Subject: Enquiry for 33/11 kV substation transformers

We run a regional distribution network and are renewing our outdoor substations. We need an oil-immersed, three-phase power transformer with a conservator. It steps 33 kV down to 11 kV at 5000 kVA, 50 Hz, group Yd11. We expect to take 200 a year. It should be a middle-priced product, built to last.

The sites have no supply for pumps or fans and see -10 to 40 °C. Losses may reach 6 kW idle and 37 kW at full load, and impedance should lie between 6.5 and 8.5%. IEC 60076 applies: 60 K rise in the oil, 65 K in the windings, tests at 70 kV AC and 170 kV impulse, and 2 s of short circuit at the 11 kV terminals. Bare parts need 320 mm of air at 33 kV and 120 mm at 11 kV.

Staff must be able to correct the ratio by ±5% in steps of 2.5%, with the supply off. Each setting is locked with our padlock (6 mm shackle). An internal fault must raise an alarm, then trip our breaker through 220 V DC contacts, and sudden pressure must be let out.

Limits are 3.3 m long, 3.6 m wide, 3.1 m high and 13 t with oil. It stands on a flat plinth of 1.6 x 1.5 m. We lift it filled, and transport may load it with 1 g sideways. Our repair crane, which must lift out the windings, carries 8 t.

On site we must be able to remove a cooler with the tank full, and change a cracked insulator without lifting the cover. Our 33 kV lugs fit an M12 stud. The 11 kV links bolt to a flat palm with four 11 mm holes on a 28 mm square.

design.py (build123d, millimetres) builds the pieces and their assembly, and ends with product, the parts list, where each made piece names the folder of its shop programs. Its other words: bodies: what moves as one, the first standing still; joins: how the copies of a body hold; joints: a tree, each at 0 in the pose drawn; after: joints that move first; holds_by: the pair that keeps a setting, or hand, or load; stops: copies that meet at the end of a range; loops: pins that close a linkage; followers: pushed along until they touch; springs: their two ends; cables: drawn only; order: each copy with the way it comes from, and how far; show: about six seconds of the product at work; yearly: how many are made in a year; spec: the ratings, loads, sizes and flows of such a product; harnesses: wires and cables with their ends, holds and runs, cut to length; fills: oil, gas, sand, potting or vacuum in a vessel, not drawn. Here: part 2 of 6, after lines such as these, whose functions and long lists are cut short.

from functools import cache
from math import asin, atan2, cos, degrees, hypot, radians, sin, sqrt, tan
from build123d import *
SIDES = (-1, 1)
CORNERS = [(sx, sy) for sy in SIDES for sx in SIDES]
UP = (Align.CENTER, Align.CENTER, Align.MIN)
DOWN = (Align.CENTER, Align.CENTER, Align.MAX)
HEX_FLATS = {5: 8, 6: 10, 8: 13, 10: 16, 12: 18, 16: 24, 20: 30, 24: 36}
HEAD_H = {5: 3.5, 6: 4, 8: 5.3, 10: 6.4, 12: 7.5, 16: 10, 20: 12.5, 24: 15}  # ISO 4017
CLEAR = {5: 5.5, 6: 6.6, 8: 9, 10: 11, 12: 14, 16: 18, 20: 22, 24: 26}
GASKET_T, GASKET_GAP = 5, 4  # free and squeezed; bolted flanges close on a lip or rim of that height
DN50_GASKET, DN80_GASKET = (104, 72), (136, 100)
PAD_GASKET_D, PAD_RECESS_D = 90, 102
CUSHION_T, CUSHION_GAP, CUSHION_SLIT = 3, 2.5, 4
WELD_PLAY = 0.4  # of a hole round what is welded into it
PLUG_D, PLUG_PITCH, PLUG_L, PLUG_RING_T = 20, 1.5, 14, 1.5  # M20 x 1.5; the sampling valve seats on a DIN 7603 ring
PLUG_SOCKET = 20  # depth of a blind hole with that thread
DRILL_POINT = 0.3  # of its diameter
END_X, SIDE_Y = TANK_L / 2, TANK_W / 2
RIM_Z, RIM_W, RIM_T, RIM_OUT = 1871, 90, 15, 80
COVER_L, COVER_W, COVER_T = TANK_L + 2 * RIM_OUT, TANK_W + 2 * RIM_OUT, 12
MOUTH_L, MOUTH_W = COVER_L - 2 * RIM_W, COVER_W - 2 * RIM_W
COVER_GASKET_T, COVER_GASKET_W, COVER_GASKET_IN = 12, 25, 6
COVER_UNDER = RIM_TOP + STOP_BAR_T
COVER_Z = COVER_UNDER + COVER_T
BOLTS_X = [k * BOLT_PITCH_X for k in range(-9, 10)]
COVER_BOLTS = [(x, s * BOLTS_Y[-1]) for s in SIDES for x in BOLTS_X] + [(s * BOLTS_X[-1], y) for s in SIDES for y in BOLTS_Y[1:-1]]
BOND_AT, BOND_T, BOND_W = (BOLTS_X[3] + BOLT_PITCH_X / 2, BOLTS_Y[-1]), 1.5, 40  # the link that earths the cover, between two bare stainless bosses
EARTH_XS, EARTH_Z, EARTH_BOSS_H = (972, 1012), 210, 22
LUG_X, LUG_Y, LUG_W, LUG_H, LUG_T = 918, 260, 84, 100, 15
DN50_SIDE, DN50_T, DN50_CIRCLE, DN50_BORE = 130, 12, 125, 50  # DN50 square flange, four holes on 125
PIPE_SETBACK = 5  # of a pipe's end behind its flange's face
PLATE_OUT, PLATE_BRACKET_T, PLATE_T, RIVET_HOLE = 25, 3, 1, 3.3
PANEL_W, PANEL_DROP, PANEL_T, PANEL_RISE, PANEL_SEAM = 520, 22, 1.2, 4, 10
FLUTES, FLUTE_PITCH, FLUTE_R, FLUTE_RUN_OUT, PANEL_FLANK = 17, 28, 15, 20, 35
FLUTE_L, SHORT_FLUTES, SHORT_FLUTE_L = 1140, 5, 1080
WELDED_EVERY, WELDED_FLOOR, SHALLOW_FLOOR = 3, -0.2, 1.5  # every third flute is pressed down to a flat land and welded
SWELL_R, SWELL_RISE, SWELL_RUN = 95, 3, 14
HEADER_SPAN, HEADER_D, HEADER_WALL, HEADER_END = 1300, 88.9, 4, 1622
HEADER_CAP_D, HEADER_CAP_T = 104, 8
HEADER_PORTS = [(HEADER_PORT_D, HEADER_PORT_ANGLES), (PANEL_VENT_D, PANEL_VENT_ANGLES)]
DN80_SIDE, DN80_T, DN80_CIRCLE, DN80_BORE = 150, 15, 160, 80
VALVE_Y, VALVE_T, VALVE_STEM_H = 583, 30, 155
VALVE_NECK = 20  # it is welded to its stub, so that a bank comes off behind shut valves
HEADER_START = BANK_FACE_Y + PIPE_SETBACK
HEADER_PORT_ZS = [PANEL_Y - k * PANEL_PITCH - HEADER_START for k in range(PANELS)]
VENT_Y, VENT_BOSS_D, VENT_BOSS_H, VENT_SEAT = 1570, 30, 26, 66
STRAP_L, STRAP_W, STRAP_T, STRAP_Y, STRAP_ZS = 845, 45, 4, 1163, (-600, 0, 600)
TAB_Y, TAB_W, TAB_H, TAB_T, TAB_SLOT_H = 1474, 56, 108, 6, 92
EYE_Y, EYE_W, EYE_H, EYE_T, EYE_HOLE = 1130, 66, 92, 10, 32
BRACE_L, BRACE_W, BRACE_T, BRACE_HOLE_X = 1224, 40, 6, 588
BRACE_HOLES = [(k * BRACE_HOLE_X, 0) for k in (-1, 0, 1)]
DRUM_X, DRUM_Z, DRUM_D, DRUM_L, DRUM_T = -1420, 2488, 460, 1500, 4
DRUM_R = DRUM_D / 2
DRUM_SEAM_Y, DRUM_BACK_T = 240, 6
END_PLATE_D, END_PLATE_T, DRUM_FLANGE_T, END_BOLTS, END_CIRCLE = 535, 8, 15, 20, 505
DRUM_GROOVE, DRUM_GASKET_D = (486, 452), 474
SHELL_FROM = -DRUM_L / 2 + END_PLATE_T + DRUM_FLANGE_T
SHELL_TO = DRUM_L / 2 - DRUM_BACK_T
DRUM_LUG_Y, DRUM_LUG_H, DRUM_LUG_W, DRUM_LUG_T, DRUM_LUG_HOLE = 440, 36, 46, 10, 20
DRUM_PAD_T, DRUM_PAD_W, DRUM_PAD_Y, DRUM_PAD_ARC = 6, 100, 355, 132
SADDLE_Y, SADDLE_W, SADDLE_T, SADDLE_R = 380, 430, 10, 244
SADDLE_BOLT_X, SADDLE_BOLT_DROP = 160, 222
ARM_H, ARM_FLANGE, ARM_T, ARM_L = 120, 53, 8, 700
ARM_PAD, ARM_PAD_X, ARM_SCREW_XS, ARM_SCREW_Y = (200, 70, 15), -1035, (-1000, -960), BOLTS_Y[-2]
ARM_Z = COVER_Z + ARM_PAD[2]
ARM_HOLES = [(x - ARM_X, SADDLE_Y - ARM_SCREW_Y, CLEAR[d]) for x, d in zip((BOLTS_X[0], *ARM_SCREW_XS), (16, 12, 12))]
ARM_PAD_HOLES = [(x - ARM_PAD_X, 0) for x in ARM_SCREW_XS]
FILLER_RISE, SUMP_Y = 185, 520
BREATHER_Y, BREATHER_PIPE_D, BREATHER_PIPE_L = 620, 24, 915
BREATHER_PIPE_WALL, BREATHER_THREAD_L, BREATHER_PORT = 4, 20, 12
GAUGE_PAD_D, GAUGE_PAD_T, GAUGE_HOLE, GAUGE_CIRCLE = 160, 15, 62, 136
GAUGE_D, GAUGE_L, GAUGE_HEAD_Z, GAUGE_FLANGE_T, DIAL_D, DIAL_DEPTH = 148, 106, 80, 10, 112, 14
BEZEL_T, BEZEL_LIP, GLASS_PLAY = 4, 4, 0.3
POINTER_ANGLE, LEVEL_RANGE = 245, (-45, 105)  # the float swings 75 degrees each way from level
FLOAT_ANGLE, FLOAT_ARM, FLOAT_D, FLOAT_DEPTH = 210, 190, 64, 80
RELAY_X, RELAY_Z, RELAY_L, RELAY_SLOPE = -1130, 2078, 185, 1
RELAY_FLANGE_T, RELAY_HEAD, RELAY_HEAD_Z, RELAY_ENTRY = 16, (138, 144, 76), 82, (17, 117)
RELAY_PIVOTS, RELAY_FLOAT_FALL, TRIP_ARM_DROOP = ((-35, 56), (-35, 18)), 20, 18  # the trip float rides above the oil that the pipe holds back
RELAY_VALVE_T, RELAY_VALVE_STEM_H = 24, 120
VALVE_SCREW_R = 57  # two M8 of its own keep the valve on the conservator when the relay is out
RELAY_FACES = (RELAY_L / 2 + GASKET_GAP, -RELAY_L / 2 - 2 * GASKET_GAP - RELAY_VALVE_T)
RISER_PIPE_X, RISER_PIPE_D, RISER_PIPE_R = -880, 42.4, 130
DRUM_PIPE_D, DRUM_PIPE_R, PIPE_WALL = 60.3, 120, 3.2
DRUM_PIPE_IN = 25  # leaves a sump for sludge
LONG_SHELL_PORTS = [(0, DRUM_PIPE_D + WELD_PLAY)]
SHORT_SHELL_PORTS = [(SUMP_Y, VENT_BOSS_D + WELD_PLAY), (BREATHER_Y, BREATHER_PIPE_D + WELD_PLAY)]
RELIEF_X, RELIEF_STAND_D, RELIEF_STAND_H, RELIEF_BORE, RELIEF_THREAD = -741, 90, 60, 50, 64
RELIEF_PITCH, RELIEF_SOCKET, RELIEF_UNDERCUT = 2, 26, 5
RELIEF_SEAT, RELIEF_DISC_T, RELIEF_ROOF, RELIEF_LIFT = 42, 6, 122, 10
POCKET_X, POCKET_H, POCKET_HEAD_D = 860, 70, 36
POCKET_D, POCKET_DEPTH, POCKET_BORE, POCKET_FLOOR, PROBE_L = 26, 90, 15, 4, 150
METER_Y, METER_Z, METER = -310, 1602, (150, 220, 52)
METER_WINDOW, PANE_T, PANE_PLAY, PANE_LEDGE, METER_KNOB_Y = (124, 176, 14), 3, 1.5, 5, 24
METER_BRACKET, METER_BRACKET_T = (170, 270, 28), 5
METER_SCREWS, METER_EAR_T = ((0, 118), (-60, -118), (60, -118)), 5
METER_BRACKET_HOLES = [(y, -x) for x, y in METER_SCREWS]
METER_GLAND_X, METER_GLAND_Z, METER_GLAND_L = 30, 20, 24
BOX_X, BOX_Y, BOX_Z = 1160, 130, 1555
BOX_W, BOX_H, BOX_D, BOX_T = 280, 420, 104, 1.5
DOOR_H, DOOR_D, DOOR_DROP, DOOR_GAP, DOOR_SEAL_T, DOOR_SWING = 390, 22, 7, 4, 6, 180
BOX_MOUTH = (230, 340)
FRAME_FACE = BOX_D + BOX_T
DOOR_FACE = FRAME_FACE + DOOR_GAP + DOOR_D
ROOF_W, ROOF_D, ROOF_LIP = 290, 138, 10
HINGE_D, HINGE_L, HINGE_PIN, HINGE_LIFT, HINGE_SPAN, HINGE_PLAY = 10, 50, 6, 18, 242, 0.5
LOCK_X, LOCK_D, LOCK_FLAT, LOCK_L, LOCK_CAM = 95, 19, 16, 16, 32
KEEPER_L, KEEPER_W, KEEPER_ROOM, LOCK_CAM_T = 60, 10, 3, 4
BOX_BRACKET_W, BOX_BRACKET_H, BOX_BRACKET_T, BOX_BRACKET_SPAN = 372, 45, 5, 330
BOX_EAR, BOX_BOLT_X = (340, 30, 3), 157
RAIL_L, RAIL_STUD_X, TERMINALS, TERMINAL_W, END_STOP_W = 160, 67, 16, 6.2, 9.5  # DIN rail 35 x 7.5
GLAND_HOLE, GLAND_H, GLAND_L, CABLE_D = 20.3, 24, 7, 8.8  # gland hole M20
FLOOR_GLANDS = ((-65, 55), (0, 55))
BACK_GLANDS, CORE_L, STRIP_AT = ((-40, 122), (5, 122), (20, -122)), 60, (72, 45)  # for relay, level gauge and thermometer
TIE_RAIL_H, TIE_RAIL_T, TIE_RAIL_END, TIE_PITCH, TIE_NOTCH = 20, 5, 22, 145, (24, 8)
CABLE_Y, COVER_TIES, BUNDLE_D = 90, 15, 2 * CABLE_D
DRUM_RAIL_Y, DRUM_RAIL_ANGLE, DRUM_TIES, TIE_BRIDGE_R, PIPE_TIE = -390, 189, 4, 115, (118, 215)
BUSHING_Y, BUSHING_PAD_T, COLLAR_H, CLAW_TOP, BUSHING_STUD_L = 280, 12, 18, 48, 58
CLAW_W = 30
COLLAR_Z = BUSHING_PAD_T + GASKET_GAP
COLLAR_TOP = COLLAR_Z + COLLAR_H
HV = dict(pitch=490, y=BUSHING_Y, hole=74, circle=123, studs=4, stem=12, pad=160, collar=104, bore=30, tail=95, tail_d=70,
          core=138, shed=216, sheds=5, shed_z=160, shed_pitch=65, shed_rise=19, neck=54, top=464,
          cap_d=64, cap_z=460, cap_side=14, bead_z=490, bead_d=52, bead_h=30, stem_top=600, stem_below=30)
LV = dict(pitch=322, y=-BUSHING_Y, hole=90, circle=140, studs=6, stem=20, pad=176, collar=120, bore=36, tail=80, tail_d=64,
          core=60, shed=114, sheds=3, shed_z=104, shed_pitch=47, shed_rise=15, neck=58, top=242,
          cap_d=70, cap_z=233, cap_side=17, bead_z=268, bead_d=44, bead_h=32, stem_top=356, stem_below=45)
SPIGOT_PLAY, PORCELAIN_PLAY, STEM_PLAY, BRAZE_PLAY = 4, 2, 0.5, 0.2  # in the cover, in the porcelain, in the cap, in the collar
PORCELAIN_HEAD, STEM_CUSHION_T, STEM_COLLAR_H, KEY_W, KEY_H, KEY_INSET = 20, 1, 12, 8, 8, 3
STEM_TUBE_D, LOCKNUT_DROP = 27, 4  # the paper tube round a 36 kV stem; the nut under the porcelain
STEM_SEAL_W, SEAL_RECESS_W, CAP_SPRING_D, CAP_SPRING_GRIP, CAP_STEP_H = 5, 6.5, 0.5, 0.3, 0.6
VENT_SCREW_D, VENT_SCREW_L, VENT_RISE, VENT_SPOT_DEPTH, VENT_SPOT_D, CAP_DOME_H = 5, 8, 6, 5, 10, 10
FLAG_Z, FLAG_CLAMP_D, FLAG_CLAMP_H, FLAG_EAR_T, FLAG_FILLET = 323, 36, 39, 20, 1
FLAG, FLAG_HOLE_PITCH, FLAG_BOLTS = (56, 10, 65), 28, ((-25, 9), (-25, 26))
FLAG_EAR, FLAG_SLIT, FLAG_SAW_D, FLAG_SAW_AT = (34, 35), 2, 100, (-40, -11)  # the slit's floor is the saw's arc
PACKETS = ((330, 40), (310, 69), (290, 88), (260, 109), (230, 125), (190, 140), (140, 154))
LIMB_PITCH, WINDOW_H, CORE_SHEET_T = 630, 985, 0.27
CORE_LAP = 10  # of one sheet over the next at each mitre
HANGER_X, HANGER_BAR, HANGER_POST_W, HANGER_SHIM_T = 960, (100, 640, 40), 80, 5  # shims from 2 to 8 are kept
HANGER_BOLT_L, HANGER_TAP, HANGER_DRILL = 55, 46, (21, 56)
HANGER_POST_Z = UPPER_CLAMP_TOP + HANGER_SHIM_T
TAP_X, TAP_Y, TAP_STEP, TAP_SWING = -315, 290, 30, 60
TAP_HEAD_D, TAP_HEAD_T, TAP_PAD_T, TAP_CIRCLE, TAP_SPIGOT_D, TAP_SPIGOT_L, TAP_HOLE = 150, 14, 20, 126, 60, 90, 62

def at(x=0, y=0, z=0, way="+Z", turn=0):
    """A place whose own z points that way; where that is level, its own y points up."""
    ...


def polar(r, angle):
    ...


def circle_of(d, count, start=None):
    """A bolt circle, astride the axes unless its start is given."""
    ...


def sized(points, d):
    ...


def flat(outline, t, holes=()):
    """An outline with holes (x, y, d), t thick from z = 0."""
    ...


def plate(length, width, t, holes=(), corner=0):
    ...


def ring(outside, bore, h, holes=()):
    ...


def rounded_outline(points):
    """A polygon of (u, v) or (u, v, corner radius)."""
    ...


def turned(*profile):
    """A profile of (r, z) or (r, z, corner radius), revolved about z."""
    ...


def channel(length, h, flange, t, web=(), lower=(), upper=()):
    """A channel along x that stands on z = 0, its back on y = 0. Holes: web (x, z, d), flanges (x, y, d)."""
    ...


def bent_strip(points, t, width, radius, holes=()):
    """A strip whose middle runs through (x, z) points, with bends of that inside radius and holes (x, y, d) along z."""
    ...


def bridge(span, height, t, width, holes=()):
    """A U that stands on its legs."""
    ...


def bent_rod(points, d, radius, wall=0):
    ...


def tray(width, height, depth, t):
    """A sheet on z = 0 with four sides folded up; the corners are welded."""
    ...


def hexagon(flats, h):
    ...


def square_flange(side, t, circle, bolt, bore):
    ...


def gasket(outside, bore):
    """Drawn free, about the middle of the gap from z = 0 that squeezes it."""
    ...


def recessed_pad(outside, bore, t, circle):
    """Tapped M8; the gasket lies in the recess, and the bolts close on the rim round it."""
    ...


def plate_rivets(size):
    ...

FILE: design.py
def make_plate_bracket(size):
    return bridge(size[0], PLATE_OUT, PLATE_BRACKET_T, size[1], sized(plate_rivets(size), RIVET_HOLE))


def make_rating_plate(size):
    return plate(size[0] - 4 * PLATE_BRACKET_T, size[1] - 2, PLATE_T, sized(plate_rivets(size), RIVET_HOLE), corner=3)


def make_thermometer_bracket():
    width, span, out = METER_BRACKET
    return bridge(span, out, METER_BRACKET_T, width, sized(METER_BRACKET_HOLES, 5))


def make_box_bracket():
    return bridge(BOX_BRACKET_W, BOX_X - BOX_EAR[2] - END_X, BOX_BRACKET_T, BOX_BRACKET_H, [(s * BOX_BOLT_X, 0, CLEAR[8]) for s in SIDES])


# ======== Cover
def bushing_spots(kind):
    return [(k * kind["pitch"], kind["y"]) for k in (-1, 0, 1)]


def make_cover():
    ports = [(RELIEF_X, 0, RELIEF_BORE), (RISER_PIPE_X, 0, RISER_PIPE_D + WELD_PLAY), (POCKET_X, 0, POCKET_D + WELD_PLAY), (TAP_X, TAP_Y, TAP_HOLE)]
    return plate(COVER_L, COVER_W, COVER_T, sized(COVER_BOLTS, CLEAR[16]) + sized(bushing_spots(HV), HV["hole"]) + sized(bushing_spots(LV), LV["hole"]) + ports, corner=4)


def make_cover_gasket():
    length, width = MOUTH_L + 2 * COVER_GASKET_IN, MOUTH_W + 2 * COVER_GASKET_IN
    with BuildPart() as frame:
        with BuildSketch():
            RectangleRounded(length + 2 * COVER_GASKET_W, width + 2 * COVER_GASKET_W, COVER_GASKET_W + 5)
            RectangleRounded(length, width, 5, mode=Mode.SUBTRACT)
        extrude(amount=COVER_GASKET_T / 2, both=True)
    return frame.part


def make_cover_bond():
    """A C round the edges of cover and rim, from the boss under the rim to the boss on the cover."""
    low, high, back = -BOND_T / 2, COVER_Z - RIM_Z + 2 * EARTH_BOSS_H + BOND_T / 2, COVER_W / 2 - BOND_AT[1] + 3 * BOND_T
    return bent_strip([(-BOND_W / 2, low), (back, low), (back, high), (-BOND_W / 2, high)], BOND_T, BOND_W, BOND_T, [(0, 0, CLEAR[12])])


def make_cover_lug():
    x = LUG_W / 2
    return flat(rounded_outline([(-x, 0), (x, 0), (x, LUG_H - 12), (x - 12, LUG_H), (12 - x, LUG_H), (-x, LUG_H - 12)]), LUG_T, [(0, LUG_H - 42, 32)])


def make_hanger_bar():
    """Across the cover's underside: it leads the weight of core and coils from two posts to two lugs, and their thrust into the cover."""
    return plate(*HANGER_BAR)


def make_hanger_post():
    with BuildPart() as post:
        Box(HANGER_POST_W, HANGER_POST_W, COVER_UNDER - HANGER_BAR[2] - HANGER_POST_Z, align=UP)
        with Locations(at(way="-Z")):
            CounterBoreHole(HANGER_DRILL[0] / 2, 24 / 2, HANGER_TAP, HANGER_DRILL[1])
    return post.part


def make_hanger_shim():
    return plate(HANGER_POST_W, HANGER_POST_W, HANGER_SHIM_T, [(0, 0, CLEAR[24])], corner=3)


def make_arm_pad():
    return plate(*ARM_PAD, [(BOLTS_X[0] - ARM_PAD_X, 0, CLEAR[16]), *sized(ARM_PAD_HOLES, 12)], corner=5)


def make_relief_stand():
    r, bore, thread, top = RELIEF_STAND_D / 2, RELIEF_BORE / 2, RELIEF_THREAD / 2, RELIEF_STAND_H
    floor = top - RELIEF_SOCKET
    return turned((bore, 0), (r, 0), (r, top), (thread, top), (thread, floor + RELIEF_UNDERCUT), (thread + 0.5, floor + RELIEF_UNDERCUT), (thread + 0.5, floor), (bore, floor))


def make_relief_gasket():
    return gasket(RELIEF_STAND_D - 2, RELIEF_THREAD + 1)


def make_relief_valve_body():
    bore, thread = RELIEF_BORE / 2, RELIEF_THREAD / 2
    with BuildPart() as body:
        add(turned((bore, -22), (thread, -22), (thread, 0), (46, 0), (46, 34), (54, 34, 2), (54, 42, 2), (48, 42), (48, 102), (50, 102), (50, 118),
                   (48, 118), (48, 136, 7), (4.1, 136), (4.1, RELIEF_ROOF), (45, RELIEF_ROOF), (45, RELIEF_SEAT), (bore, RELIEF_SEAT)))
        with Locations(at(turn=-20) * at(-14, -53, 110, "+X")):  # the screw of the band round the hood
            Cylinder(6, 28, align=UP)
            with Locations((0, 0, -7)):
                add(hexagon(8, 7))
        with Locations((0, 45, RELIEF_SEAT + 18)):  # outlet
            Box(56, 30, 30, mode=Mode.SUBTRACT)
    return body.part


def make_relief_disc():
    """The disc with its stem and the flag that shows that it has opened."""
    top = RELIEF_SEAT + RELIEF_DISC_T
    return turned((0, RELIEF_SEAT), (32, RELIEF_SEAT), (32, top), (4, top), (4, 138), (19, 138), (19, 154, 5), (0, 154))


def make_relief_spring():
    return ring(36, 28, RELIEF_ROOF - RELIEF_SEAT - RELIEF_DISC_T)


def make_thermometer_pocket():
    r, head, bore, seat, tip = POCKET_D / 2, POCKET_HEAD_D / 2, POCKET_BORE / 2, POCKET_H - PLUG_SOCKET, POCKET_FLOOR - POCKET_DEPTH
    return turned((0, -POCKET_DEPTH), (r, -POCKET_DEPTH, 2), (r, 0), (head, 0), (head, POCKET_H), (PLUG_D / 2, POCKET_H), (PLUG_D / 2, seat),
                  (bore, seat), (bore, tip + DRILL_POINT * POCKET_BORE), (0, tip))


def make_thermometer_probe():
    with BuildPart() as probe:
        add(turned((0, -PROBE_L), (7, -PROBE_L, 3), (7, -PLUG_L), (PLUG_D / 2, -PLUG_L), (PLUG_D / 2, 1), (5, 1), (5, 30), (0, 30)))
        add(hexagon(27, 12))
    return probe.part


def make_thermometer_case():
    width, height, depth = METER
    with BuildPart() as case:
        add(plate(width - 8, height - 8, depth, corner=22))
        chamfer(case.edges().group_by(Axis.Z)[-1], 3)
        with Locations((0, 0, 22)):  # the joint of case and lid
            add(plate(width, height, 14, corner=26))
        for x, y in METER_SCREWS:
            with BuildSketch():
                SlotCenterPoint((x, 0.9 * y), (x, y), 18)
                with Locations((x, y)):
                    Circle(CLEAR[5] / 2, mode=Mode.SUBTRACT)
            extrude(amount=METER_EAR_T)
        with Locations(*[at(s * METER_GLAND_X, -height / 2, METER_GLAND_Z, "-Y") for s in SIDES]):  # outlets of capillary and cable
            add(turned((0, -6), (11, -6), (11, 12), (8, 12), (8, METER_GLAND_L, 3), (0, METER_GLAND_L)))
        with Locations((0, 0, depth - 8)):
            add(thermometer_window(8, PANE_LEDGE), mode=Mode.SUBTRACT)
        with Locations((0, 0, depth - PANE_T)):
            add(thermometer_window(PANE_T), mode=Mode.SUBTRACT)
    return case.part


def make_thermometer_knob():
    """In the glass; it sets the drag pointer back."""
    return turned((0, 0), (8, 0), (8, 3), (5, 3), (5, 12, 1), (0, 12))


def thermometer_window(t, inset=0):
    return plate(METER_WINDOW[0] - 2 * inset, METER_WINDOW[1] - 2 * inset, t, corner=METER_WINDOW[2] - inset)


def make_thermometer_dial():
    with BuildPart() as dial:
        add(thermometer_window(1, PANE_LEDGE))
        with Locations((0, 0, 1)):
            with PolarLocations(48, 13, -30, 240, endpoint=True):
                Box(12, 1.5, 0.8, mode=Mode.SUBTRACT)
            Cylinder(6, 3, align=UP)
            with PolarLocations(20, 1, 170):
                Box(40, 3, 2, align=UP)
    return dial.part


def make_thermometer_glass():
    return thermometer_window(PANE_T, PANE_PLAY)


# ======== Radiators
@cache
def panel_flute(length, r):
    """The die's round rib along y; its ends slope up and out of the sheet."""
    run, rise = polar(FLUTE_R, FLUTE_RUN_OUT)
    with BuildPart() as flute:
        with BuildLine() as path:
            Polyline((0, -length / 2 - run, rise), (0, -length / 2, 0), (0, length / 2, 0), (0, length / 2 + run, rise))
        with BuildSketch(Plane(path.wire() @ 0, (0, rise, run), path.wire() % 0)):
            Circle(r)
        sweep(path=path.wire(), transition=Transition.RIGHT)
    return flute.part


@cache
def panel_form(lift):
    """All that lies under one face of a pressed half panel: the oil side at lift 0, the air side at one thickness."""
    grow = lift * tan(radians(PANEL_FLANK / 2))
    w, h = PANEL_W / 2, HEADER_SPAN / 2
    outline = [(w, h - PANEL_DROP), (0, h), (-w, h - PANEL_DROP), (-w, PANEL_DROP - h), (0, -h), (w, PANEL_DROP - h)]
    seam = Plane.XY.offset(lift)
    with BuildPart() as above:  # the flat face, which swells round each header
        with Locations((0, 0, lift + PANEL_RISE)):
            Box(2 * PANEL_W, 2 * HEADER_SPAN, SWELL_RISE, align=UP)
            with GridLocations(0, HEADER_SPAN, 1, 2):
                Cone(SWELL_R, SWELL_R - SWELL_RUN, SWELL_RISE, align=UP, mode=Mode.SUBTRACT)
    with BuildPart() as form:
        with BuildSketch(seam):
            Polygon(*outline, align=None)
            offset(amount=grow - PANEL_SEAM, kind=Kind.INTERSECTION)
        extrude(amount=PANEL_RISE + SWELL_RISE, taper=90 - PANEL_FLANK)
        add(above.part, mode=Mode.SUBTRACT)
        for k in range(-(FLUTES // 2), FLUTES // 2 + 1):
            with Locations((k * FLUTE_PITCH, 0, FLUTE_R + (SHALLOW_FLOOR if k % WELDED_EVERY else WELDED_FLOOR))):
                add(panel_flute(SHORT_FLUTE_L if abs(k) <= SHORT_FLUTES // 2 else FLUTE_L, FLUTE_R - lift), mode=Mode.SUBTRACT)
        with BuildSketch(seam):
            Polygon(*outline, align=None)
        extrude(amount=-lift - PANEL_RISE)
    return form.part


def make_panel_half():
    with BuildPart() as half:
        add(panel_form(PANEL_T))
        add(panel_form(0), mode=Mode.SUBTRACT)
        with GridLocations(0, HEADER_SPAN, 1, 2):
            Hole(HEADER_D / 2)
    return half.part


def make_header():
    """Along z from the flange; three ports and two vents on the -y side open into each panel."""
    with BuildPart() as header:
        add(ring(HEADER_D, HEADER_D - 2 * HEADER_WALL, HEADER_END - HEADER_START))
        for d, angles in HEADER_PORTS:
            with Locations(*[at(z=z, turn=angle) * at(way="+X") for z in HEADER_PORT_ZS for angle in angles]):
                Cylinder(d / 2, HEADER_D, align=UP, mode=Mode.SUBTRACT)
        with Locations(at(0, 0, VENT_Y - HEADER_START, "+Y")):
            Cylinder(VENT_BOSS_D / 2, HEADER_D, align=UP, mode=Mode.SUBTRACT)
    return header.part


def make_header_cap():
    return ring(HEADER_CAP_D, 0, HEADER_CAP_T)


def make_plug_boss():
    return ring(VENT_BOSS_D, PLUG_D, VENT_BOSS_H)


def make_radiator_strap():
    return plate(STRAP_L, STRAP_W, STRAP_T)


def make_brace_tab():
    with BuildPart() as tab:
        with BuildSketch() as outline:
            Rectangle(TAB_W, TAB_H, align=(Align.CENTER, Align.MIN))
            fillet(outline.vertices().group_by(Axis.Y)[-1], 4)
            Circle(HEADER_D / 2, mode=Mode.SUBTRACT)
            with Locations((0, TAB_SLOT_H)):
                SlotOverall(32, CLEAR[12], mode=Mode.SUBTRACT)
        extrude(amount=TAB_T)
    return tab.part


def make_radiator_eye():
    """It sits on the upper header, whose axis is the origin."""
    with BuildSketch() as outline:
        Rectangle(EYE_W, EYE_H, align=(Align.CENTER, Align.MIN))
        with Locations((0, EYE_H)):
            Circle(EYE_W / 2)
        Circle(HEADER_D / 2, mode=Mode.SUBTRACT)
    return flat(outline.sketch, EYE_T, [(0, EYE_H, EYE_HOLE)])


def make_radiator_brace():
    return plate(BRACE_L, BRACE_W, BRACE_T, sized(BRACE_HOLES, CLEAR[12]))


def butterfly_body(side, t, circle, hole, bore, lip, back):
    """A plate valve about z, its spindle along +y through a packing gland; a gasket's lip in front, and a lip or neck (d, length) at the back."""
    with BuildPart() as body:
        with Locations((0, 0, -t / 2)):
            add(square_flange(side, t, circle, hole, bore))
        with Locations((0, 0, t / 2)):
            add(ring(lip, bore, GASKET_GAP))
        with Locations(at(z=-t / 2, way="-Z")):
            add(ring(back[0], bore, back[1]))
        with Locations(at(0, side / 2, 0, "+Y")):
            add(plate(70, t, 16, corner=8))
            with Locations((-25, 0, 16), (25, 0, 16)):
                add(hexagon(HEX_FLATS[8], HEAD_H[8]))
        with Locations(at(0, -bore / 2 - 12, 0, "+Y")):
            Cylinder(6.05, 2 * side, align=UP, mode=Mode.SUBTRACT)
    return body.part


def butterfly_disc(side, bore, stem_h):
    """Drawn open; a spanner takes the flats of the spindle's head."""
    seat = side / 2 + 16.2
    with BuildPart() as disc:
        Cylinder(bore / 2 - 0.15, 4, rotation=(0, 90, 0))
        with Locations(at(way="+Y")):
            add(turned((0, -bore / 2 - 11), (6, -bore / 2 - 11), (6, seat), (13, seat), (13, stem_h, 8), (0, stem_h)))
        with Locations((-16, stem_h, 0), (16, stem_h, 0)):
            Box(10, 40, 30, mode=Mode.SUBTRACT)
    return disc.part


def make_radiator_valve_body():
    return butterfly_body(DN80_SIDE, VALVE_T, DN80_CIRCLE, 16, DN80_BORE, DN80_GASKET[1], (HEADER_D, VALVE_NECK))


def make_radiator_valve_disc():
    return butterfly_disc(DN80_SIDE, DN80_BORE, VALVE_STEM_H)


def make_radiator_gasket():
    return gasket(*DN80_GASKET)


# ======== Conservator
def drum_shell(start, end, ports):
    """A rolled course along z; its ports (y in the product, d) lie underneath, on its own -y."""
    with BuildPart() as shell:
        add(ring(DRUM_D, DRUM_D - 2 * DRUM_T, end - start))
        for y, d in ports:
            with Locations(at(0, 0, y - start, "-Y")):
                Cylinder(d / 2, DRUM_D, align=UP, mode=Mode.SUBTRACT)
    return shell.part


def make_long_drum_shell():
    return drum_shell(SHELL_FROM, DRUM_SEAM_Y, LONG_SHELL_PORTS)


def make_short_drum_shell():
    return drum_shell(DRUM_SEAM_Y, SHELL_TO, SHORT_SHELL_PORTS)


def make_drum_back():
    return ring(DRUM_D, 0, DRUM_BACK_T, [(0, FILLER_RISE, PLUG_D)])


def end_bolt_spots():
    return circle_of(END_CIRCLE, END_BOLTS, 0)


def make_drum_flange():
    with BuildPart() as flange:
        add(ring(END_PLATE_D, DRUM_D - 4 * DRUM_T, DRUM_FLANGE_T, sized(end_bolt_spots(), 10)))
        with Locations((0, 0, DRUM_FLANGE_T - GASKET_GAP)):
            add(ring(*DRUM_GROOVE, GASKET_GAP), mode=Mode.SUBTRACT)
    return flange.part


def make_drum_gasket():
    return gasket(DRUM_GASKET_D, DRUM_GROOVE[1])


def make_drum_end_plate():
    return ring(END_PLATE_D, GAUGE_HOLE, END_PLATE_T, sized(end_bolt_spots(), CLEAR[10]))


def make_drum_lug():
    """It stands lengthwise on the drum's crown."""
    with BuildSketch() as outline:
        Rectangle(DRUM_LUG_W, DRUM_LUG_H, align=(Align.CENTER, Align.MIN))
        with Locations((0, DRUM_LUG_H)):
            Circle(DRUM_LUG_W / 2)
    return flat(outline.sketch, DRUM_LUG_T, [(0, DRUM_LUG_H, DRUM_LUG_HOLE)])


def make_drum_pad():
    with BuildPart() as pad:
        with BuildSketch(Plane.XZ.rotated((0, 0, -90 - DRUM_PAD_ARC / 2))):
            with Locations((DRUM_R + DRUM_PAD_T / 2, 0)):
                Rectangle(DRUM_PAD_T, DRUM_PAD_W)
        revolve(axis=Axis.Z, revolution_arc=DRUM_PAD_ARC)
    return pad.part


def cradle(width, drop, radius):
    """A plate that reaches that far under the drum's axis, cut out to a radius about it."""
    with BuildSketch() as outline:
        Rectangle(width, drop, align=(Align.CENTER, Align.MAX))
        Circle(radius, mode=Mode.SUBTRACT)
    return flat(outline.sketch, SADDLE_T, [(s * SADDLE_BOLT_X, -SADDLE_BOLT_DROP, CLEAR[16]) for s in SIDES])


def make_drum_foot():
    return cradle(390, 280, DRUM_R + DRUM_PAD_T)


def make_saddle_plate():
    return cradle(SADDLE_W, DRUM_Z - ARM_Z, SADDLE_R)


def make_saddle_arm():
    return channel(ARM_L, ARM_H, ARM_FLANGE, ARM_T, lower=ARM_HOLES, upper=ARM_HOLES)


def make_gauge_pad():
    return recessed_pad(GAUGE_PAD_D, GAUGE_HOLE, GAUGE_PAD_T, GAUGE_CIRCLE)


def make_gauge_gasket():
    return gasket(PAD_GASKET_D, TAP_SPIGOT_D)


def make_level_gauge_case():
    r, floor, spigot = GAUGE_D / 2, GAUGE_L - DIAL_DEPTH, TAP_SPIGOT_D / 2
    with BuildPart() as case:
        add(turned((4.05, 10.2 - FLOAT_DEPTH), (15, 10.2 - FLOAT_DEPTH), (15, -10), (spigot, -10), (spigot, 0), (78, 0), (78, GAUGE_FLANGE_T),
                   (52, GAUGE_FLANGE_T, 3), (52, 44), (57, 44), (57, 54), (48, 54), (48, GAUGE_HEAD_Z, 4), (r, GAUGE_HEAD_Z, 3), (r, GAUGE_L, 3), (DIAL_D / 2, GAUGE_L), (DIAL_D / 2, floor), (4.05, floor)))
        with Locations((0, 0, GAUGE_L - BEZEL_T - PANE_T)):
            Cylinder(DIAL_D / 2 + BEZEL_LIP + GLASS_PLAY, PANE_T + GLASS_PLAY, align=UP, mode=Mode.SUBTRACT)
        with Locations(*circle_of(GAUGE_CIRCLE, 4)):
            Cylinder(CLEAR[8] / 2, GAUGE_FLANGE_T, align=UP, mode=Mode.SUBTRACT)
        with Locations(*[(x, y, GAUGE_L) for x, y in circle_of((GAUGE_D + DIAL_D) / 2, 6)]):  # the bezel's screws
            Cylinder(3.5, 2, align=UP)
    return case.part


def make_level_dial():
    with BuildPart() as dial:
        add(ring(DIAL_D, 10, 1))
        with Locations((0, 0, 1)):
            with PolarLocations(46, 11, POINTER_ANGLE - LEVEL_RANGE[1], LEVEL_RANGE[1] - LEVEL_RANGE[0], endpoint=True):
                Box(12, 1.5, 0.8, mode=Mode.SUBTRACT)
    return dial.part


def make_level_glass():
    return ring(DIAL_D + 2 * BEZEL_LIP, 0, PANE_T)


def make_level_pointer():
    hand = GAUGE_L - DIAL_DEPTH + 1.2
    with BuildPart() as pointer:
        add(turned((0, -FLOAT_DEPTH - 10), (10, -FLOAT_DEPTH - 10), (10, 10 - FLOAT_DEPTH), (4, 10 - FLOAT_DEPTH), (4, hand), (7, hand), (7, hand + 4), (0, hand + 4)))
        with BuildSketch(Plane.XY.offset(hand + 1.5)):
            Polygon((-14, -5), (44, -1), (44, 1), (-14, 5), align=None, rotation=POINTER_ANGLE - FLOAT_ANGLE)
        extrude(amount=1.5)
        with Locations(at(0, 0, -FLOAT_DEPTH, "+X")):
            Cylinder(3, 30, mode=Mode.SUBTRACT)
    return pointer.part


def make_level_float():
    with BuildPart() as ball:
        Cylinder(3, FLOAT_ARM, align=UP)
        with Locations((0, 0, FLOAT_ARM)):
            Sphere(FLOAT_D / 2)
    return ball.part


def make_breather_pipe():
    """Welded into the drum's floor and to its crown."""
    with BuildPart() as pipe:
        add(ring(BREATHER_PIPE_D, BREATHER_PIPE_D - 2 * BREATHER_PIPE_WALL, BREATHER_PIPE_L))
        with Locations(at(0, 0, BREATHER_PIPE_L - BREATHER_PORT, "+Y")):
            Hole(BREATHER_PORT / 2)
    return pipe.part


def make_breather_head():
    r = BREATHER_PIPE_D / 2
    return turned((9, -20), (60, -20), (60, -6, 3), (20, -2), (20, 18), (r, 18), (r, 0), (9, 0))


def make_breather_jar():
    return turned((8, -220), (55, -220), (55, -20), (51, -20), (51, -214), (8, -214))


def make_breather_cup():
    """The air bubbles under the dip tube, through the oil in the cup."""
    with BuildPart() as cup:
        add(turned((0, -285), (36, -285, 6), (36, -234), (60, -234), (60, -220), (8, -220), (8, -274), (11, -274), (11, -234), (33, -234), (33, -281), (0, -281)))
        with Locations(at(0, 0, -244, "+X")):
            with Locations((0, 0, -34), (0, 0, 34)):
                Cylinder(5, 12, mode=Mode.SUBTRACT)
    return cup.part


# ======== Gas relay and its pipes
def relay_pipe_way(x, z, end):
    """From (x, z) upright to the relay's axis, then along that to end."""
    slope = radians(RELAY_SLOPE)
    corner = (0, 0, RELAY_Z - (x - RELAY_X) * tan(slope) - z)
    return [(0, 0, 0), corner, (RELAY_X + end * cos(slope) - x, 0, RELAY_Z - end * sin(slope) - z)]


COVER_PIPE_WAY = relay_pipe_way(RISER_PIPE_X, COVER_UNDER, RELAY_FACES[0] + PIPE_SETBACK)
DRUM_PIPE_WAY = relay_pipe_way(DRUM_X, DRUM_Z - DRUM_R + DRUM_PIPE_IN, RELAY_FACES[1] - PIPE_SETBACK)


def make_cover_pipe():
    return bent_rod(COVER_PIPE_WAY, RISER_PIPE_D, RISER_PIPE_R, PIPE_WALL)


def make_drum_pipe():
    return bent_rod(DRUM_PIPE_WAY, DRUM_PIPE_D, DRUM_PIPE_R, PIPE_WALL)


def make_pipe_flange(pipe_d):
    return square_flange(DN50_SIDE, DN50_T, DN50_CIRCLE, CLEAR[12], pipe_d + WELD_PLAY)


def make_drum_pipe_flange():
    with BuildPart() as flange:
        add(make_pipe_flange(DRUM_PIPE_D))
        with GridLocations(0, 2 * VALVE_SCREW_R, 1, 2):
            Hole(CLEAR[8] / 2)
    return flange.part


def make_pipe_gasket():
    return gasket(*DN50_GASKET)


def make_gas_relay_case():
    """The oil runs along x. The head holds the contacts' terminals; a flap shades the sight glass."""
    length, width, height = RELAY_HEAD
    top = RELAY_HEAD_Z + height
    with BuildPart() as case:
        with Locations((0, 0, -76)):
            add(plate(116, 124, RELAY_HEAD_Z + 76, corner=18))
        fillet(case.edges().group_by(Axis.Z)[0], 10)
        Cylinder(36, RELAY_L - RELAY_FLANGE_T, rotation=(0, 90, 0))
        with Locations(at(way="+X")):
            Cylinder(DN50_GASKET[1] / 2, RELAY_L / 2 + GASKET_GAP, align=UP)
        with Locations(at(-RELAY_L / 2, way="+X"), at(RELAY_L / 2, way="-X")):
            add(square_flange(DN50_SIDE, RELAY_FLANGE_T, DN50_CIRCLE, 12, DN50_BORE))
        with Locations((12, 0, RELAY_HEAD_Z)):
            add(plate(length + 26, width, 10, corner=30))
            add(plate(length + 16, width, height, corner=34))
        with Locations((-5, -width / 2, top)):
            Box(120, 6, top + 23, align=DOWN)
        with Locations((-5, -width / 2 - 3, RELAY_HEAD_Z + 5)):  # the seam between head and flap
            Box(120, 3, 2, mode=Mode.SUBTRACT)
        with Locations(at(0, 0, -12, "-Y"), at(0, 0, -12, "+Y")):  # frames of the sight glasses
            add(plate(76, 96, 67, corner=12))
        with Locations((50, -30, top), (50, 30, top)):  # bleed cock and test key
            Cylinder(12, 10, align=UP)
        with Locations(at(RELAY_ENTRY[0], width / 2, RELAY_ENTRY[1], "+Y")):  # cable gland
            add(hexagon(24, GLAND_H))
        with Locations(at(RELAY_ENTRY[0], -width / 2 - 3, RELAY_ENTRY[1], "+Y")):
            Cylinder(PLUG_D / 2, 12, align=UP, mode=Mode.SUBTRACT)
        with Locations((0, 0, -68)):
            add(plate(100, 108, 143, corner=10), mode=Mode.SUBTRACT)
        Cylinder(DN50_BORE / 2, 2 * RELAY_L, rotation=(0, 90, 0), mode=Mode.SUBTRACT)
        with Locations(*[at(x, 0, z, "+Y") for x, z in RELAY_PIVOTS]):
            Cylinder(2.55, 118.2, mode=Mode.SUBTRACT)
    return case.part


def make_relay_float(flap=False):
    """A surge toward the conservator swings the flap, and with it the lower float, down."""
    with BuildPart() as arm:
        Cylinder(2.5, 118, rotation=(90, 0, 0))
        with Locations(Rot(0, TRIP_ARM_DROOP if flap else 0, 0)):
            Box(50, 10, 2, align=(Align.MIN, Align.CENTER, Align.CENTER))
            with Locations((57, 0, 0)):
                Cylinder(16, 60, rotation=(90, 0, 0))
        if flap:
            Box(1.5, 44, 38, align=DOWN)
    return arm.part


def make_relay_valve_body():
    with BuildPart() as body:
        add(butterfly_body(DN50_SIDE, RELAY_VALVE_T, DN50_CIRCLE, CLEAR[12], DN50_BORE, DN50_GASKET[1], (DN50_GASKET[1], GASKET_GAP)))
        with GridLocations(2 * VALVE_SCREW_R, 0, 2, 1):
            Hole(4)
    return body.part


def make_relay_valve_disc():
    return butterfly_disc(DN50_SIDE, DN50_BORE, RELAY_VALVE_STEM_H)


def make_relay_entry_plug():
    return turned((0, -9), (PLUG_D / 2, -9), (PLUG_D / 2, 0), (14, 0), (14, 4, 1.5), (0, 4))


# ======== Terminal box; its own z points out of the door, its own y up
def make_box_body():
    with BuildPart() as body:
        add(tray(BOX_W, BOX_H, BOX_D, BOX_T))
        with Locations(*[at(x, y) for x, y in BACK_GLANDS], *[at(x, -BOX_H / 2, z, "+Y") for x, z in FLOOR_GLANDS]):
            Cylinder(GLAND_HOLE / 2, BOX_T, align=UP, mode=Mode.SUBTRACT)
    return body.part


def make_box_frame():
    with BuildPart() as frame:
        with BuildSketch():
            Rectangle(BOX_W, BOX_H)
            with Locations((0, -DOOR_DROP)):
                RectangleRounded(*BOX_MOUTH, 8, mode=Mode.SUBTRACT)
        extrude(amount=BOX_T)
    return frame.part


def make_box_roof():
    return bridge(ROOF_W, ROOF_LIP, BOX_T, ROOF_D)


def make_box_ear():
    return plate(*BOX_EAR, [(s * BOX_BOLT_X, 0, CLEAR[8]) for s in SIDES], corner=6)


def make_box_door():
    with BuildPart() as door:
        add(tray(BOX_W, DOOR_H, DOOR_D, BOX_T))
        with BuildSketch():
            with Locations((LOCK_X, 0)):
                Circle(LOCK_D / 2 + 0.1)
                Rectangle(2 * LOCK_D, LOCK_FLAT + 0.2, mode=Mode.INTERSECT)
        extrude(amount=BOX_T, mode=Mode.SUBTRACT)
    return door.part


def make_door_seal():
    with BuildPart() as seal:
        with BuildSketch():
            Rectangle(BOX_W - 0.6, DOOR_H + 2)
            Rectangle(BOX_W - 14, DOOR_H - 14, mode=Mode.SUBTRACT)
        extrude(amount=DOOR_SEAL_T)
    return seal.part


def make_lock_keeper():
    tongue = DOOR_FACE - LOCK_L - 0.2 - FRAME_FACE + BOX_T / 2  # the cam passes under it
    return bent_strip([(-KEEPER_W, BOX_T / 2), (0, BOX_T / 2), (0, tongue), (-KEEPER_W, tongue)], BOX_T, KEEPER_L, BOX_T)


def make_lock_barrel():
    with BuildPart() as barrel:
        Cylinder(LOCK_D / 2, LOCK_L, align=DOWN)
        Box(LOCK_D, LOCK_FLAT, 2 * LOCK_L, mode=Mode.INTERSECT)
        Cylinder(11.5, 2.5, align=UP)
        chamfer(barrel.edges().group_by(Axis.Z)[-1], 1)
        Hole(6.55)
    return barrel.part

def make_lock_plug():
    root = -LOCK_L - 0.2
    with BuildPart() as cam:  # its ramps draw the door onto the seal
        with BuildSketch(Plane.YZ):
            Polygon((-8, 0), (8, 0), (8, 0.5), (1, LOCK_CAM_T), (-1, LOCK_CAM_T), (-8, 0.5), align=None)
        extrude(amount=LOCK_CAM, both=True)
        add(plate(LOCK_CAM + 8, 16, LOCK_CAM_T, corner=2), mode=Mode.INTERSECT)
    with BuildPart() as plug:
        with Locations((0, 0, 2.5)):
            Cylinder(6.5, 2.5 - root, align=DOWN)
            Box(2.3, 7.8, 33, mode=Mode.SUBTRACT)  # keyway
        with Locations(((LOCK_CAM - 8) / 2, 0, root - LOCK_CAM_T)):
            add(cam.part)
        with Locations((0, 0, root - LOCK_CAM_T - 3.5)):
            add(hexagon(8, 3.5))
    return plug.part


def make_locknut(flats, bore):
    with BuildPart() as nut:
        with BuildSketch():
            RegularPolygon(flats / 2, 6, major_radius=False)
            Circle(bore / 2, mode=Mode.SUBTRACT)
        extrude(amount=3)
    return nut.part


def hinge_half(barrel, z):
    """A barrel with a square heel, which is welded to the sheet."""
    with BuildPart() as half:
        add(barrel)
        with Locations((HINGE_D / 2, HINGE_D / 2, z)):
            Box(HINGE_D / 2, 1.5, HINGE_L / 3, align=(Align.MAX, Align.MAX, Align.CENTER))
            Box(1.5, HINGE_D / 2, HINGE_L / 3, align=(Align.MAX, Align.MAX, Align.CENTER))
    return half.part


def make_hinge_pin_half():
    r, pin = HINGE_D / 2, HINGE_PIN / 2
    return hinge_half(turned((0, -HINGE_L / 2), (r, -HINGE_L / 2, 3.6), (r, 0.5), (pin, 0.5), (pin, HINGE_LIFT - 1), (pin - 1, HINGE_LIFT), (0, HINGE_LIFT)), -HINGE_L / 4)


def make_hinge_socket_half():
    r, bore = HINGE_D / 2, HINGE_PIN / 2 + 0.1
    return hinge_half(turned((bore, 0.5), (r, 0.5), (r, HINGE_L / 2, 3.6), (0, HINGE_L / 2), (0, HINGE_LIFT + 1), (bore, HINGE_LIFT + 1)), HINGE_L / 4)


def make_cable_gland():
    with BuildPart() as gland:
        add(turned((0, -GLAND_L), (10, -GLAND_L), (10, 7), (11.5, 7), (11.5, GLAND_H, 5), (0, GLAND_H)))
        add(hexagon(24, 5.8))
        with Locations((0, 0, 6.8)):
            add(hexagon(24, 8.5))
        Hole(CABLE_D / 2)
    return gland.part


def make_terminal_rail():
    with BuildPart() as rail:  # DIN rail 35 x 7.5
        with BuildSketch(Plane.YZ):
            Polygon((0, 0), (13.5, 0), (13.5, 6.5), (17.5, 6.5), (17.5, 7.5), (12.5, 7.5), (12.5, 1), (0, 1), align=None)
            mirror(about=Plane.YZ)
        extrude(amount=RAIL_L / 2, both=True)
        with BuildSketch():
            with GridLocations(25, 0, 6, 1):
                SlotOverall(15, 5.3)
        extrude(amount=1, mode=Mode.SUBTRACT)
    return rail.part


def rail_block(width, wired):
    with BuildPart() as block:
        Box(width, 47.7, 37, align=UP)
        if wired:
            Box(width, 33.4, 47.5, align=UP)
            with Locations((0, -23.85, 22.8), (0, 23.85, 22.8)):
                Box(width / 2, 16, 8, mode=Mode.SUBTRACT)
        Box(width, 32, 5.5, align=UP, mode=Mode.SUBTRACT)
        with Locations((0, 0, 4.3)):
            Box(width, 35.2, 1.2, align=UP, mode=Mode.SUBTRACT)
    return block.part


def make_rail_terminal():
    return rail_block(TERMINAL_W, True)


def make_rail_end_stop():
    return rail_block(END_STOP_W, False)


def tie_xs(count):
    return [(k - (count - 1) / 2) * TIE_PITCH for k in range(count)]


def tie_rail(ties):
    """It stands on edge; cable ties and rain pass through the notches."""
    with BuildPart() as rail:
        with BuildSketch() as outline:
            Rectangle((ties - 1) * TIE_PITCH + 2 * TIE_RAIL_END, TIE_RAIL_H, align=(Align.CENTER, Align.MIN))
            fillet(outline.vertices().group_by(Axis.Y)[-1], 8)
            with Locations(*[(x, 0) for x in tie_xs(ties)]):
                SlotOverall(TIE_NOTCH[0], 2 * TIE_NOTCH[1], mode=Mode.SUBTRACT)
        extrude(amount=TIE_RAIL_T / 2, both=True)
    return rail.part


def make_cable_rail():
    return tie_rail(COVER_TIES)


def make_drum_rail():
    return tie_rail(DRUM_TIES)


def make_tie_bridge():
    return tie_rail(1)


# ======== Bushings
def make_bushing_pad(kind):
    return ring(kind["pad"], kind["hole"], BUSHING_PAD_T, sized(circle_of(kind["circle"], kind["studs"]), 10))


def make_bushing_gasket(kind):
    return gasket(kind["collar"], kind["hole"] - SPIGOT_PLAY)


def porcelain(kind, foot):
    """The tail in the oil, the collar, the foot given, the sheds, and the head, whose keyway also lets the air up."""
    bore, spigot, collar, core, rim, neck = kind["bore"] / 2, (kind["hole"] - SPIGOT_PLAY) / 2, kind["collar"] / 2, kind["core"] / 2, kind["shed"] / 2, kind["neck"] / 2
    hole, shoulder = (kind["stem"] + PORCELAIN_PLAY) / 2, kind["top"] - PORCELAIN_HEAD
    profile = [(bore, -kind["tail"]), (kind["tail_d"] / 2 - 1, -kind["tail"], 3), (spigot, -20), (spigot, COLLAR_Z), (collar, COLLAR_Z), (collar, COLLAR_TOP, 2), *foot]
    for k in range(kind["sheds"]):
        z = kind["shed_z"] + k * kind["shed_pitch"]
        root = (core, z + kind["shed_rise"], 6) if k < kind["sheds"] - 1 else (neck, z + 1.5 * kind["shed_rise"], 5)
        profile += [(core, z - 8, 5), (rim, z - 3.5, 3), (rim, z + 3, 3), root]
    with BuildPart() as body:
        add(turned(*profile, (neck, kind["top"], 2), (hole, kind["top"]), (hole, shoulder), (bore, shoulder)))
        with BuildSketch(Plane.XY.offset(shoulder)):
            Circle(bore)
            Rectangle(2 * kind["bore"], KEY_W + PORCELAIN_PLAY, mode=Mode.INTERSECT)
        extrude(amount=PORCELAIN_HEAD, mode=Mode.SUBTRACT)
    return body.part


def make_hv_porcelain():
    return porcelain(HV, [(40, COLLAR_TOP), (40, 68, 6), (HV["core"] / 2, 86, 8)])


def make_lv_porcelain():
    return porcelain(LV, [(46, COLLAR_TOP), (LV["core"] / 2, COLLAR_TOP + 8, 6)])


def make_collar_cushion(kind):
    """Between the collar and the claws; it is slit to go round the porcelain."""
    with BuildPart() as cushion:
        add(ring(kind["collar"], kind["collar"] - 22, CUSHION_T))
        Box(kind["collar"], CUSHION_SLIT, CUSHION_T, align=(Align.MIN, Align.CENTER, Align.MIN), mode=Mode.SUBTRACT)
    return cushion.part


def make_bushing_claw():
    """About its stud; the nose at -x bears on the cushion, the heel on the pad."""
    nose, top = COLLAR_TOP + CUSHION_GAP - BUSHING_PAD_T, CLAW_TOP - BUSHING_PAD_T
    with BuildPart() as claw:
        with BuildSketch(Plane.XZ):
            add(rounded_outline([(8, 0), (16, 0), (16, top, 6), (-11, top, 3), (-19, nose + 5, 2), (-19, nose), (8, nose, 2)]))
        extrude(amount=CLAW_W / 2, both=True)
        Hole(CLEAR[10] / 2)
    return claw.part


def make_stem_seal(kind):
    return gasket(kind["stem"] + 2 * STEM_SEAL_W, kind["stem"])


def make_cap_gasket(kind):
    return gasket(kind["neck"] + 3, kind["bore"])


def cap_roof(kind):
    return kind["top"] + GASKET_GAP - kind["cap_z"]


def cap_spring_z(kind):
    return kind["bead_z"] - GASKET_GAP - CAP_STEP_H + CAP_SPRING_D / 2


def cap_spring_way(kind):
    """A square round the stem, open in one side, and the radius of its corners."""
    half, radius = (kind["stem"] - CAP_SPRING_GRIP + CAP_SPRING_D) / 2, kind["stem"] / 4
    tip = half - radius - CAP_SPRING_D
    return [(tip, -half, 0), (half, -half, 0), (half, half, 0), (-half, half, 0), (-half, -half, 0), (-tip, -half, 0)], radius


def cap_step_d(kind):
    points, radius = cap_spring_way(kind)
    return round(2 * (Vector(points[1]).length - (sqrt(2) - 1) * radius) + CAP_SPRING_D + 0.2, 1)


def vent_seat(kind):
    return at(0, VENT_SPOT_DEPTH - kind["cap_d"] / 2, cap_roof(kind) + VENT_RISE, "-Y")


def turned_cap(kind):
    """The skirt, the roof for the cap gasket, the dome, and the recess for the stem's seal, with a step in its floor for the contact spring."""
    r, hole, skirt, dome, recess = kind["cap_d"] / 2, (kind["stem"] + STEM_PLAY) / 2, kind["neck"] / 2 + 1.5, kind["bore"] / 2, kind["stem"] / 2 + SEAL_RECESS_W
    roof, top, step = cap_roof(kind), kind["bead_z"] - kind["cap_z"], cap_step_d(kind) / 2
    floor = top - GASKET_GAP
    return turned((skirt, 0), (r, 0), (r, kind["cap_side"], 6), (r - 10, top), (recess, top), (recess, floor), (step, floor), (step, floor - CAP_STEP_H),
                  (hole, floor - CAP_STEP_H), (hole, roof + CAP_DOME_H), (dome, roof + CAP_DOME_H), (dome, roof), (skirt, roof))


def make_bushing_cap(kind):
    """Air gathers in its dome and is bled by the screw; a spring under the seal keeps it at the stem's voltage."""
    with BuildPart() as cap:
        add(turned_cap(kind))
        with Locations(vent_seat(kind)):
            Cylinder(VENT_SPOT_D / 2, 2 * VENT_SPOT_DEPTH, align=UP, mode=Mode.SUBTRACT)
            Cylinder(VENT_SCREW_D / 2, kind["cap_d"] / 2, align=DOWN, mode=Mode.SUBTRACT)
    return cap.part


def make_cap_spring(kind):
    """Drawn free: its corners lie in the cap's step and three sides press on the stem."""
    points, radius = cap_spring_way(kind)
    return bent_rod(points, CAP_SPRING_D, radius)


def make_vent_screw():
    with BuildPart() as screw:
        add(turned((0, -VENT_SCREW_L), (VENT_SCREW_D / 2, -VENT_SCREW_L), (VENT_SCREW_D / 2, 0), (4.25, 0), (4.25, 3.3, 0.8), (0, 3.3)))
        with Locations((0, 0, 3.3)):
            Box(10, 1.2, 2.6, rotation=(0, 0, 45), mode=Mode.SUBTRACT)
    return screw.part


def stem_collar_z(kind):
    return kind["top"] - PORCELAIN_HEAD - STEM_CUSHION_T - STEM_COLLAR_H


def make_stem_tube():
    """Bonded to the stem with epoxy, which leaves no air under it."""
    return ring(STEM_TUBE_D, HV["stem"] + BRAZE_PLAY, HV["tail"] + stem_collar_z(HV))


def make_porcelain_bead(kind):
    r, hole = kind["bead_d"] / 2, (kind["stem"] + PORCELAIN_PLAY) / 2
    return turned((hole, 0), (r, 0, 3), (r, kind["bead_h"], 3), (hole, kind["bead_h"]))


def stem_length(kind):
    return kind["stem_top"] + kind["tail"] + kind["stem_below"]


def make_bushing_stem(kind):
    r, top = kind["stem"] / 2, stem_length(kind)
    return turned((0, 0), (r - 1, 0), (r, 1), (r, top - 1), (r - 1, top), (0, top))


def make_stem_cushion(kind):
    d = kind["bore"] - PORCELAIN_PLAY
    with BuildSketch() as outline:
        Circle(d / 2)
        Circle((kind["stem"] + STEM_PLAY) / 2, mode=Mode.SUBTRACT)
        Rectangle(d - 2 * KEY_INSET + STEM_PLAY, KEY_W + STEM_PLAY, mode=Mode.SUBTRACT)
    return flat(outline.sketch, STEM_CUSHION_T)


def turned_collar(kind):
    r, hole, top = (kind["bore"] - PORCELAIN_PLAY) / 2, (kind["stem"] + BRAZE_PLAY) / 2, STEM_COLLAR_H + KEY_H
    return turned((hole, 0), (r, 0), (r, STEM_COLLAR_H), (r - KEY_INSET, STEM_COLLAR_H), (r - KEY_INSET, top), (hole, top))


def make_stem_collar(kind):
    """Silver brazed to the stem; its two keys take the spanner's torque into the porcelain."""
    with BuildPart() as collar:
        add(turned_collar(kind))
        with Locations(*[(0, s * (KEY_W + kind["bore"]) / 2, STEM_COLLAR_H) for s in SIDES]):
            Box(kind["bore"], kind["bore"], KEY_H, align=UP, mode=Mode.SUBTRACT)
    return collar.part


def flag_casting():
    """A sleeve with an ear, under a four-hole palm."""
    with BuildPart() as flag:
        Cylinder(FLAG_CLAMP_D / 2, FLAG_CLAMP_H + 4, align=UP)
        Box(FLAG_EAR[0], FLAG_EAR_T, FLAG_EAR[1], align=(Align.MAX, Align.CENTER, Align.MIN))
        fillet(flag.edges(Select.NEW), FLAG_FILLET)
        with Locations(at(0, FLAG[1] / 2, FLAG_CLAMP_H + FLAG[2] / 2, "-Y")):
            add(plate(FLAG[0], FLAG[2], FLAG[1], [(sx * FLAG_HOLE_PITCH / 2, sy * FLAG_HOLE_PITCH / 2 + 4, CLEAR[10]) for sx, sy in CORNERS], corner=4))
        fillet(flag.edges(Select.NEW), FLAG_FILLET)
    return flag.part


def make_terminal_flag():
    """The sleeve screws onto the stem, and two bolts pinch its slit."""
    with BuildPart() as flag:
        add(flag_casting())
        Cylinder(LV["stem"] / 2, FLAG_CLAMP_H, align=UP, mode=Mode.SUBTRACT)
        with Locations(at(FLAG_SAW_AT[0], 0, FLAG_SAW_AT[1], "-Y")):
            Cylinder(FLAG_SAW_D / 2, FLAG_SLIT, mode=Mode.SUBTRACT)
        with Locations(*[at(x, 0, z, "-Y") for x, z in FLAG_BOLTS]):
            Cylinder(4, FLAG_EAR_T, mode=Mode.SUBTRACT)
            Cylinder(CLEAR[8] / 2, FLAG_EAR_T, align=UP, mode=Mode.SUBTRACT)
    return flag.part


# ======== Core and clamps
def packets(outline):
    """A stepped stack of sheets that lie square to y; outline gives a sheet's corners (x, z) from its half width and the shift of its joints."""
    faces = [0] + [half for _, half in PACKETS]
    with BuildPart() as stack:
        for (width, end), start in zip(PACKETS, faces):
            book = (end - start) / 2
            for y, shift in ((start + book / 2, CORE_LAP / 2), (end - book / 2, -CORE_LAP / 2)):
                with BuildSketch(*[Plane.XZ.offset(s * y) for s in SIDES]):
                    Polygon(*outline(width / 2, shift), align=None)
                extrude(amount=book / 2, both=True)
    return stack.part


@cache
def make_yoke():
    """Mitred at both ends and notched for the middle limb; the windows lie above it."""
    p = LIMB_PITCH
    return packets(lambda w, s: [(-p - w - s, -w), (p + w + s, -w), (p - w + s, w), (w - s, w), (0, s), (s - w, w), (w - p - s, w)])
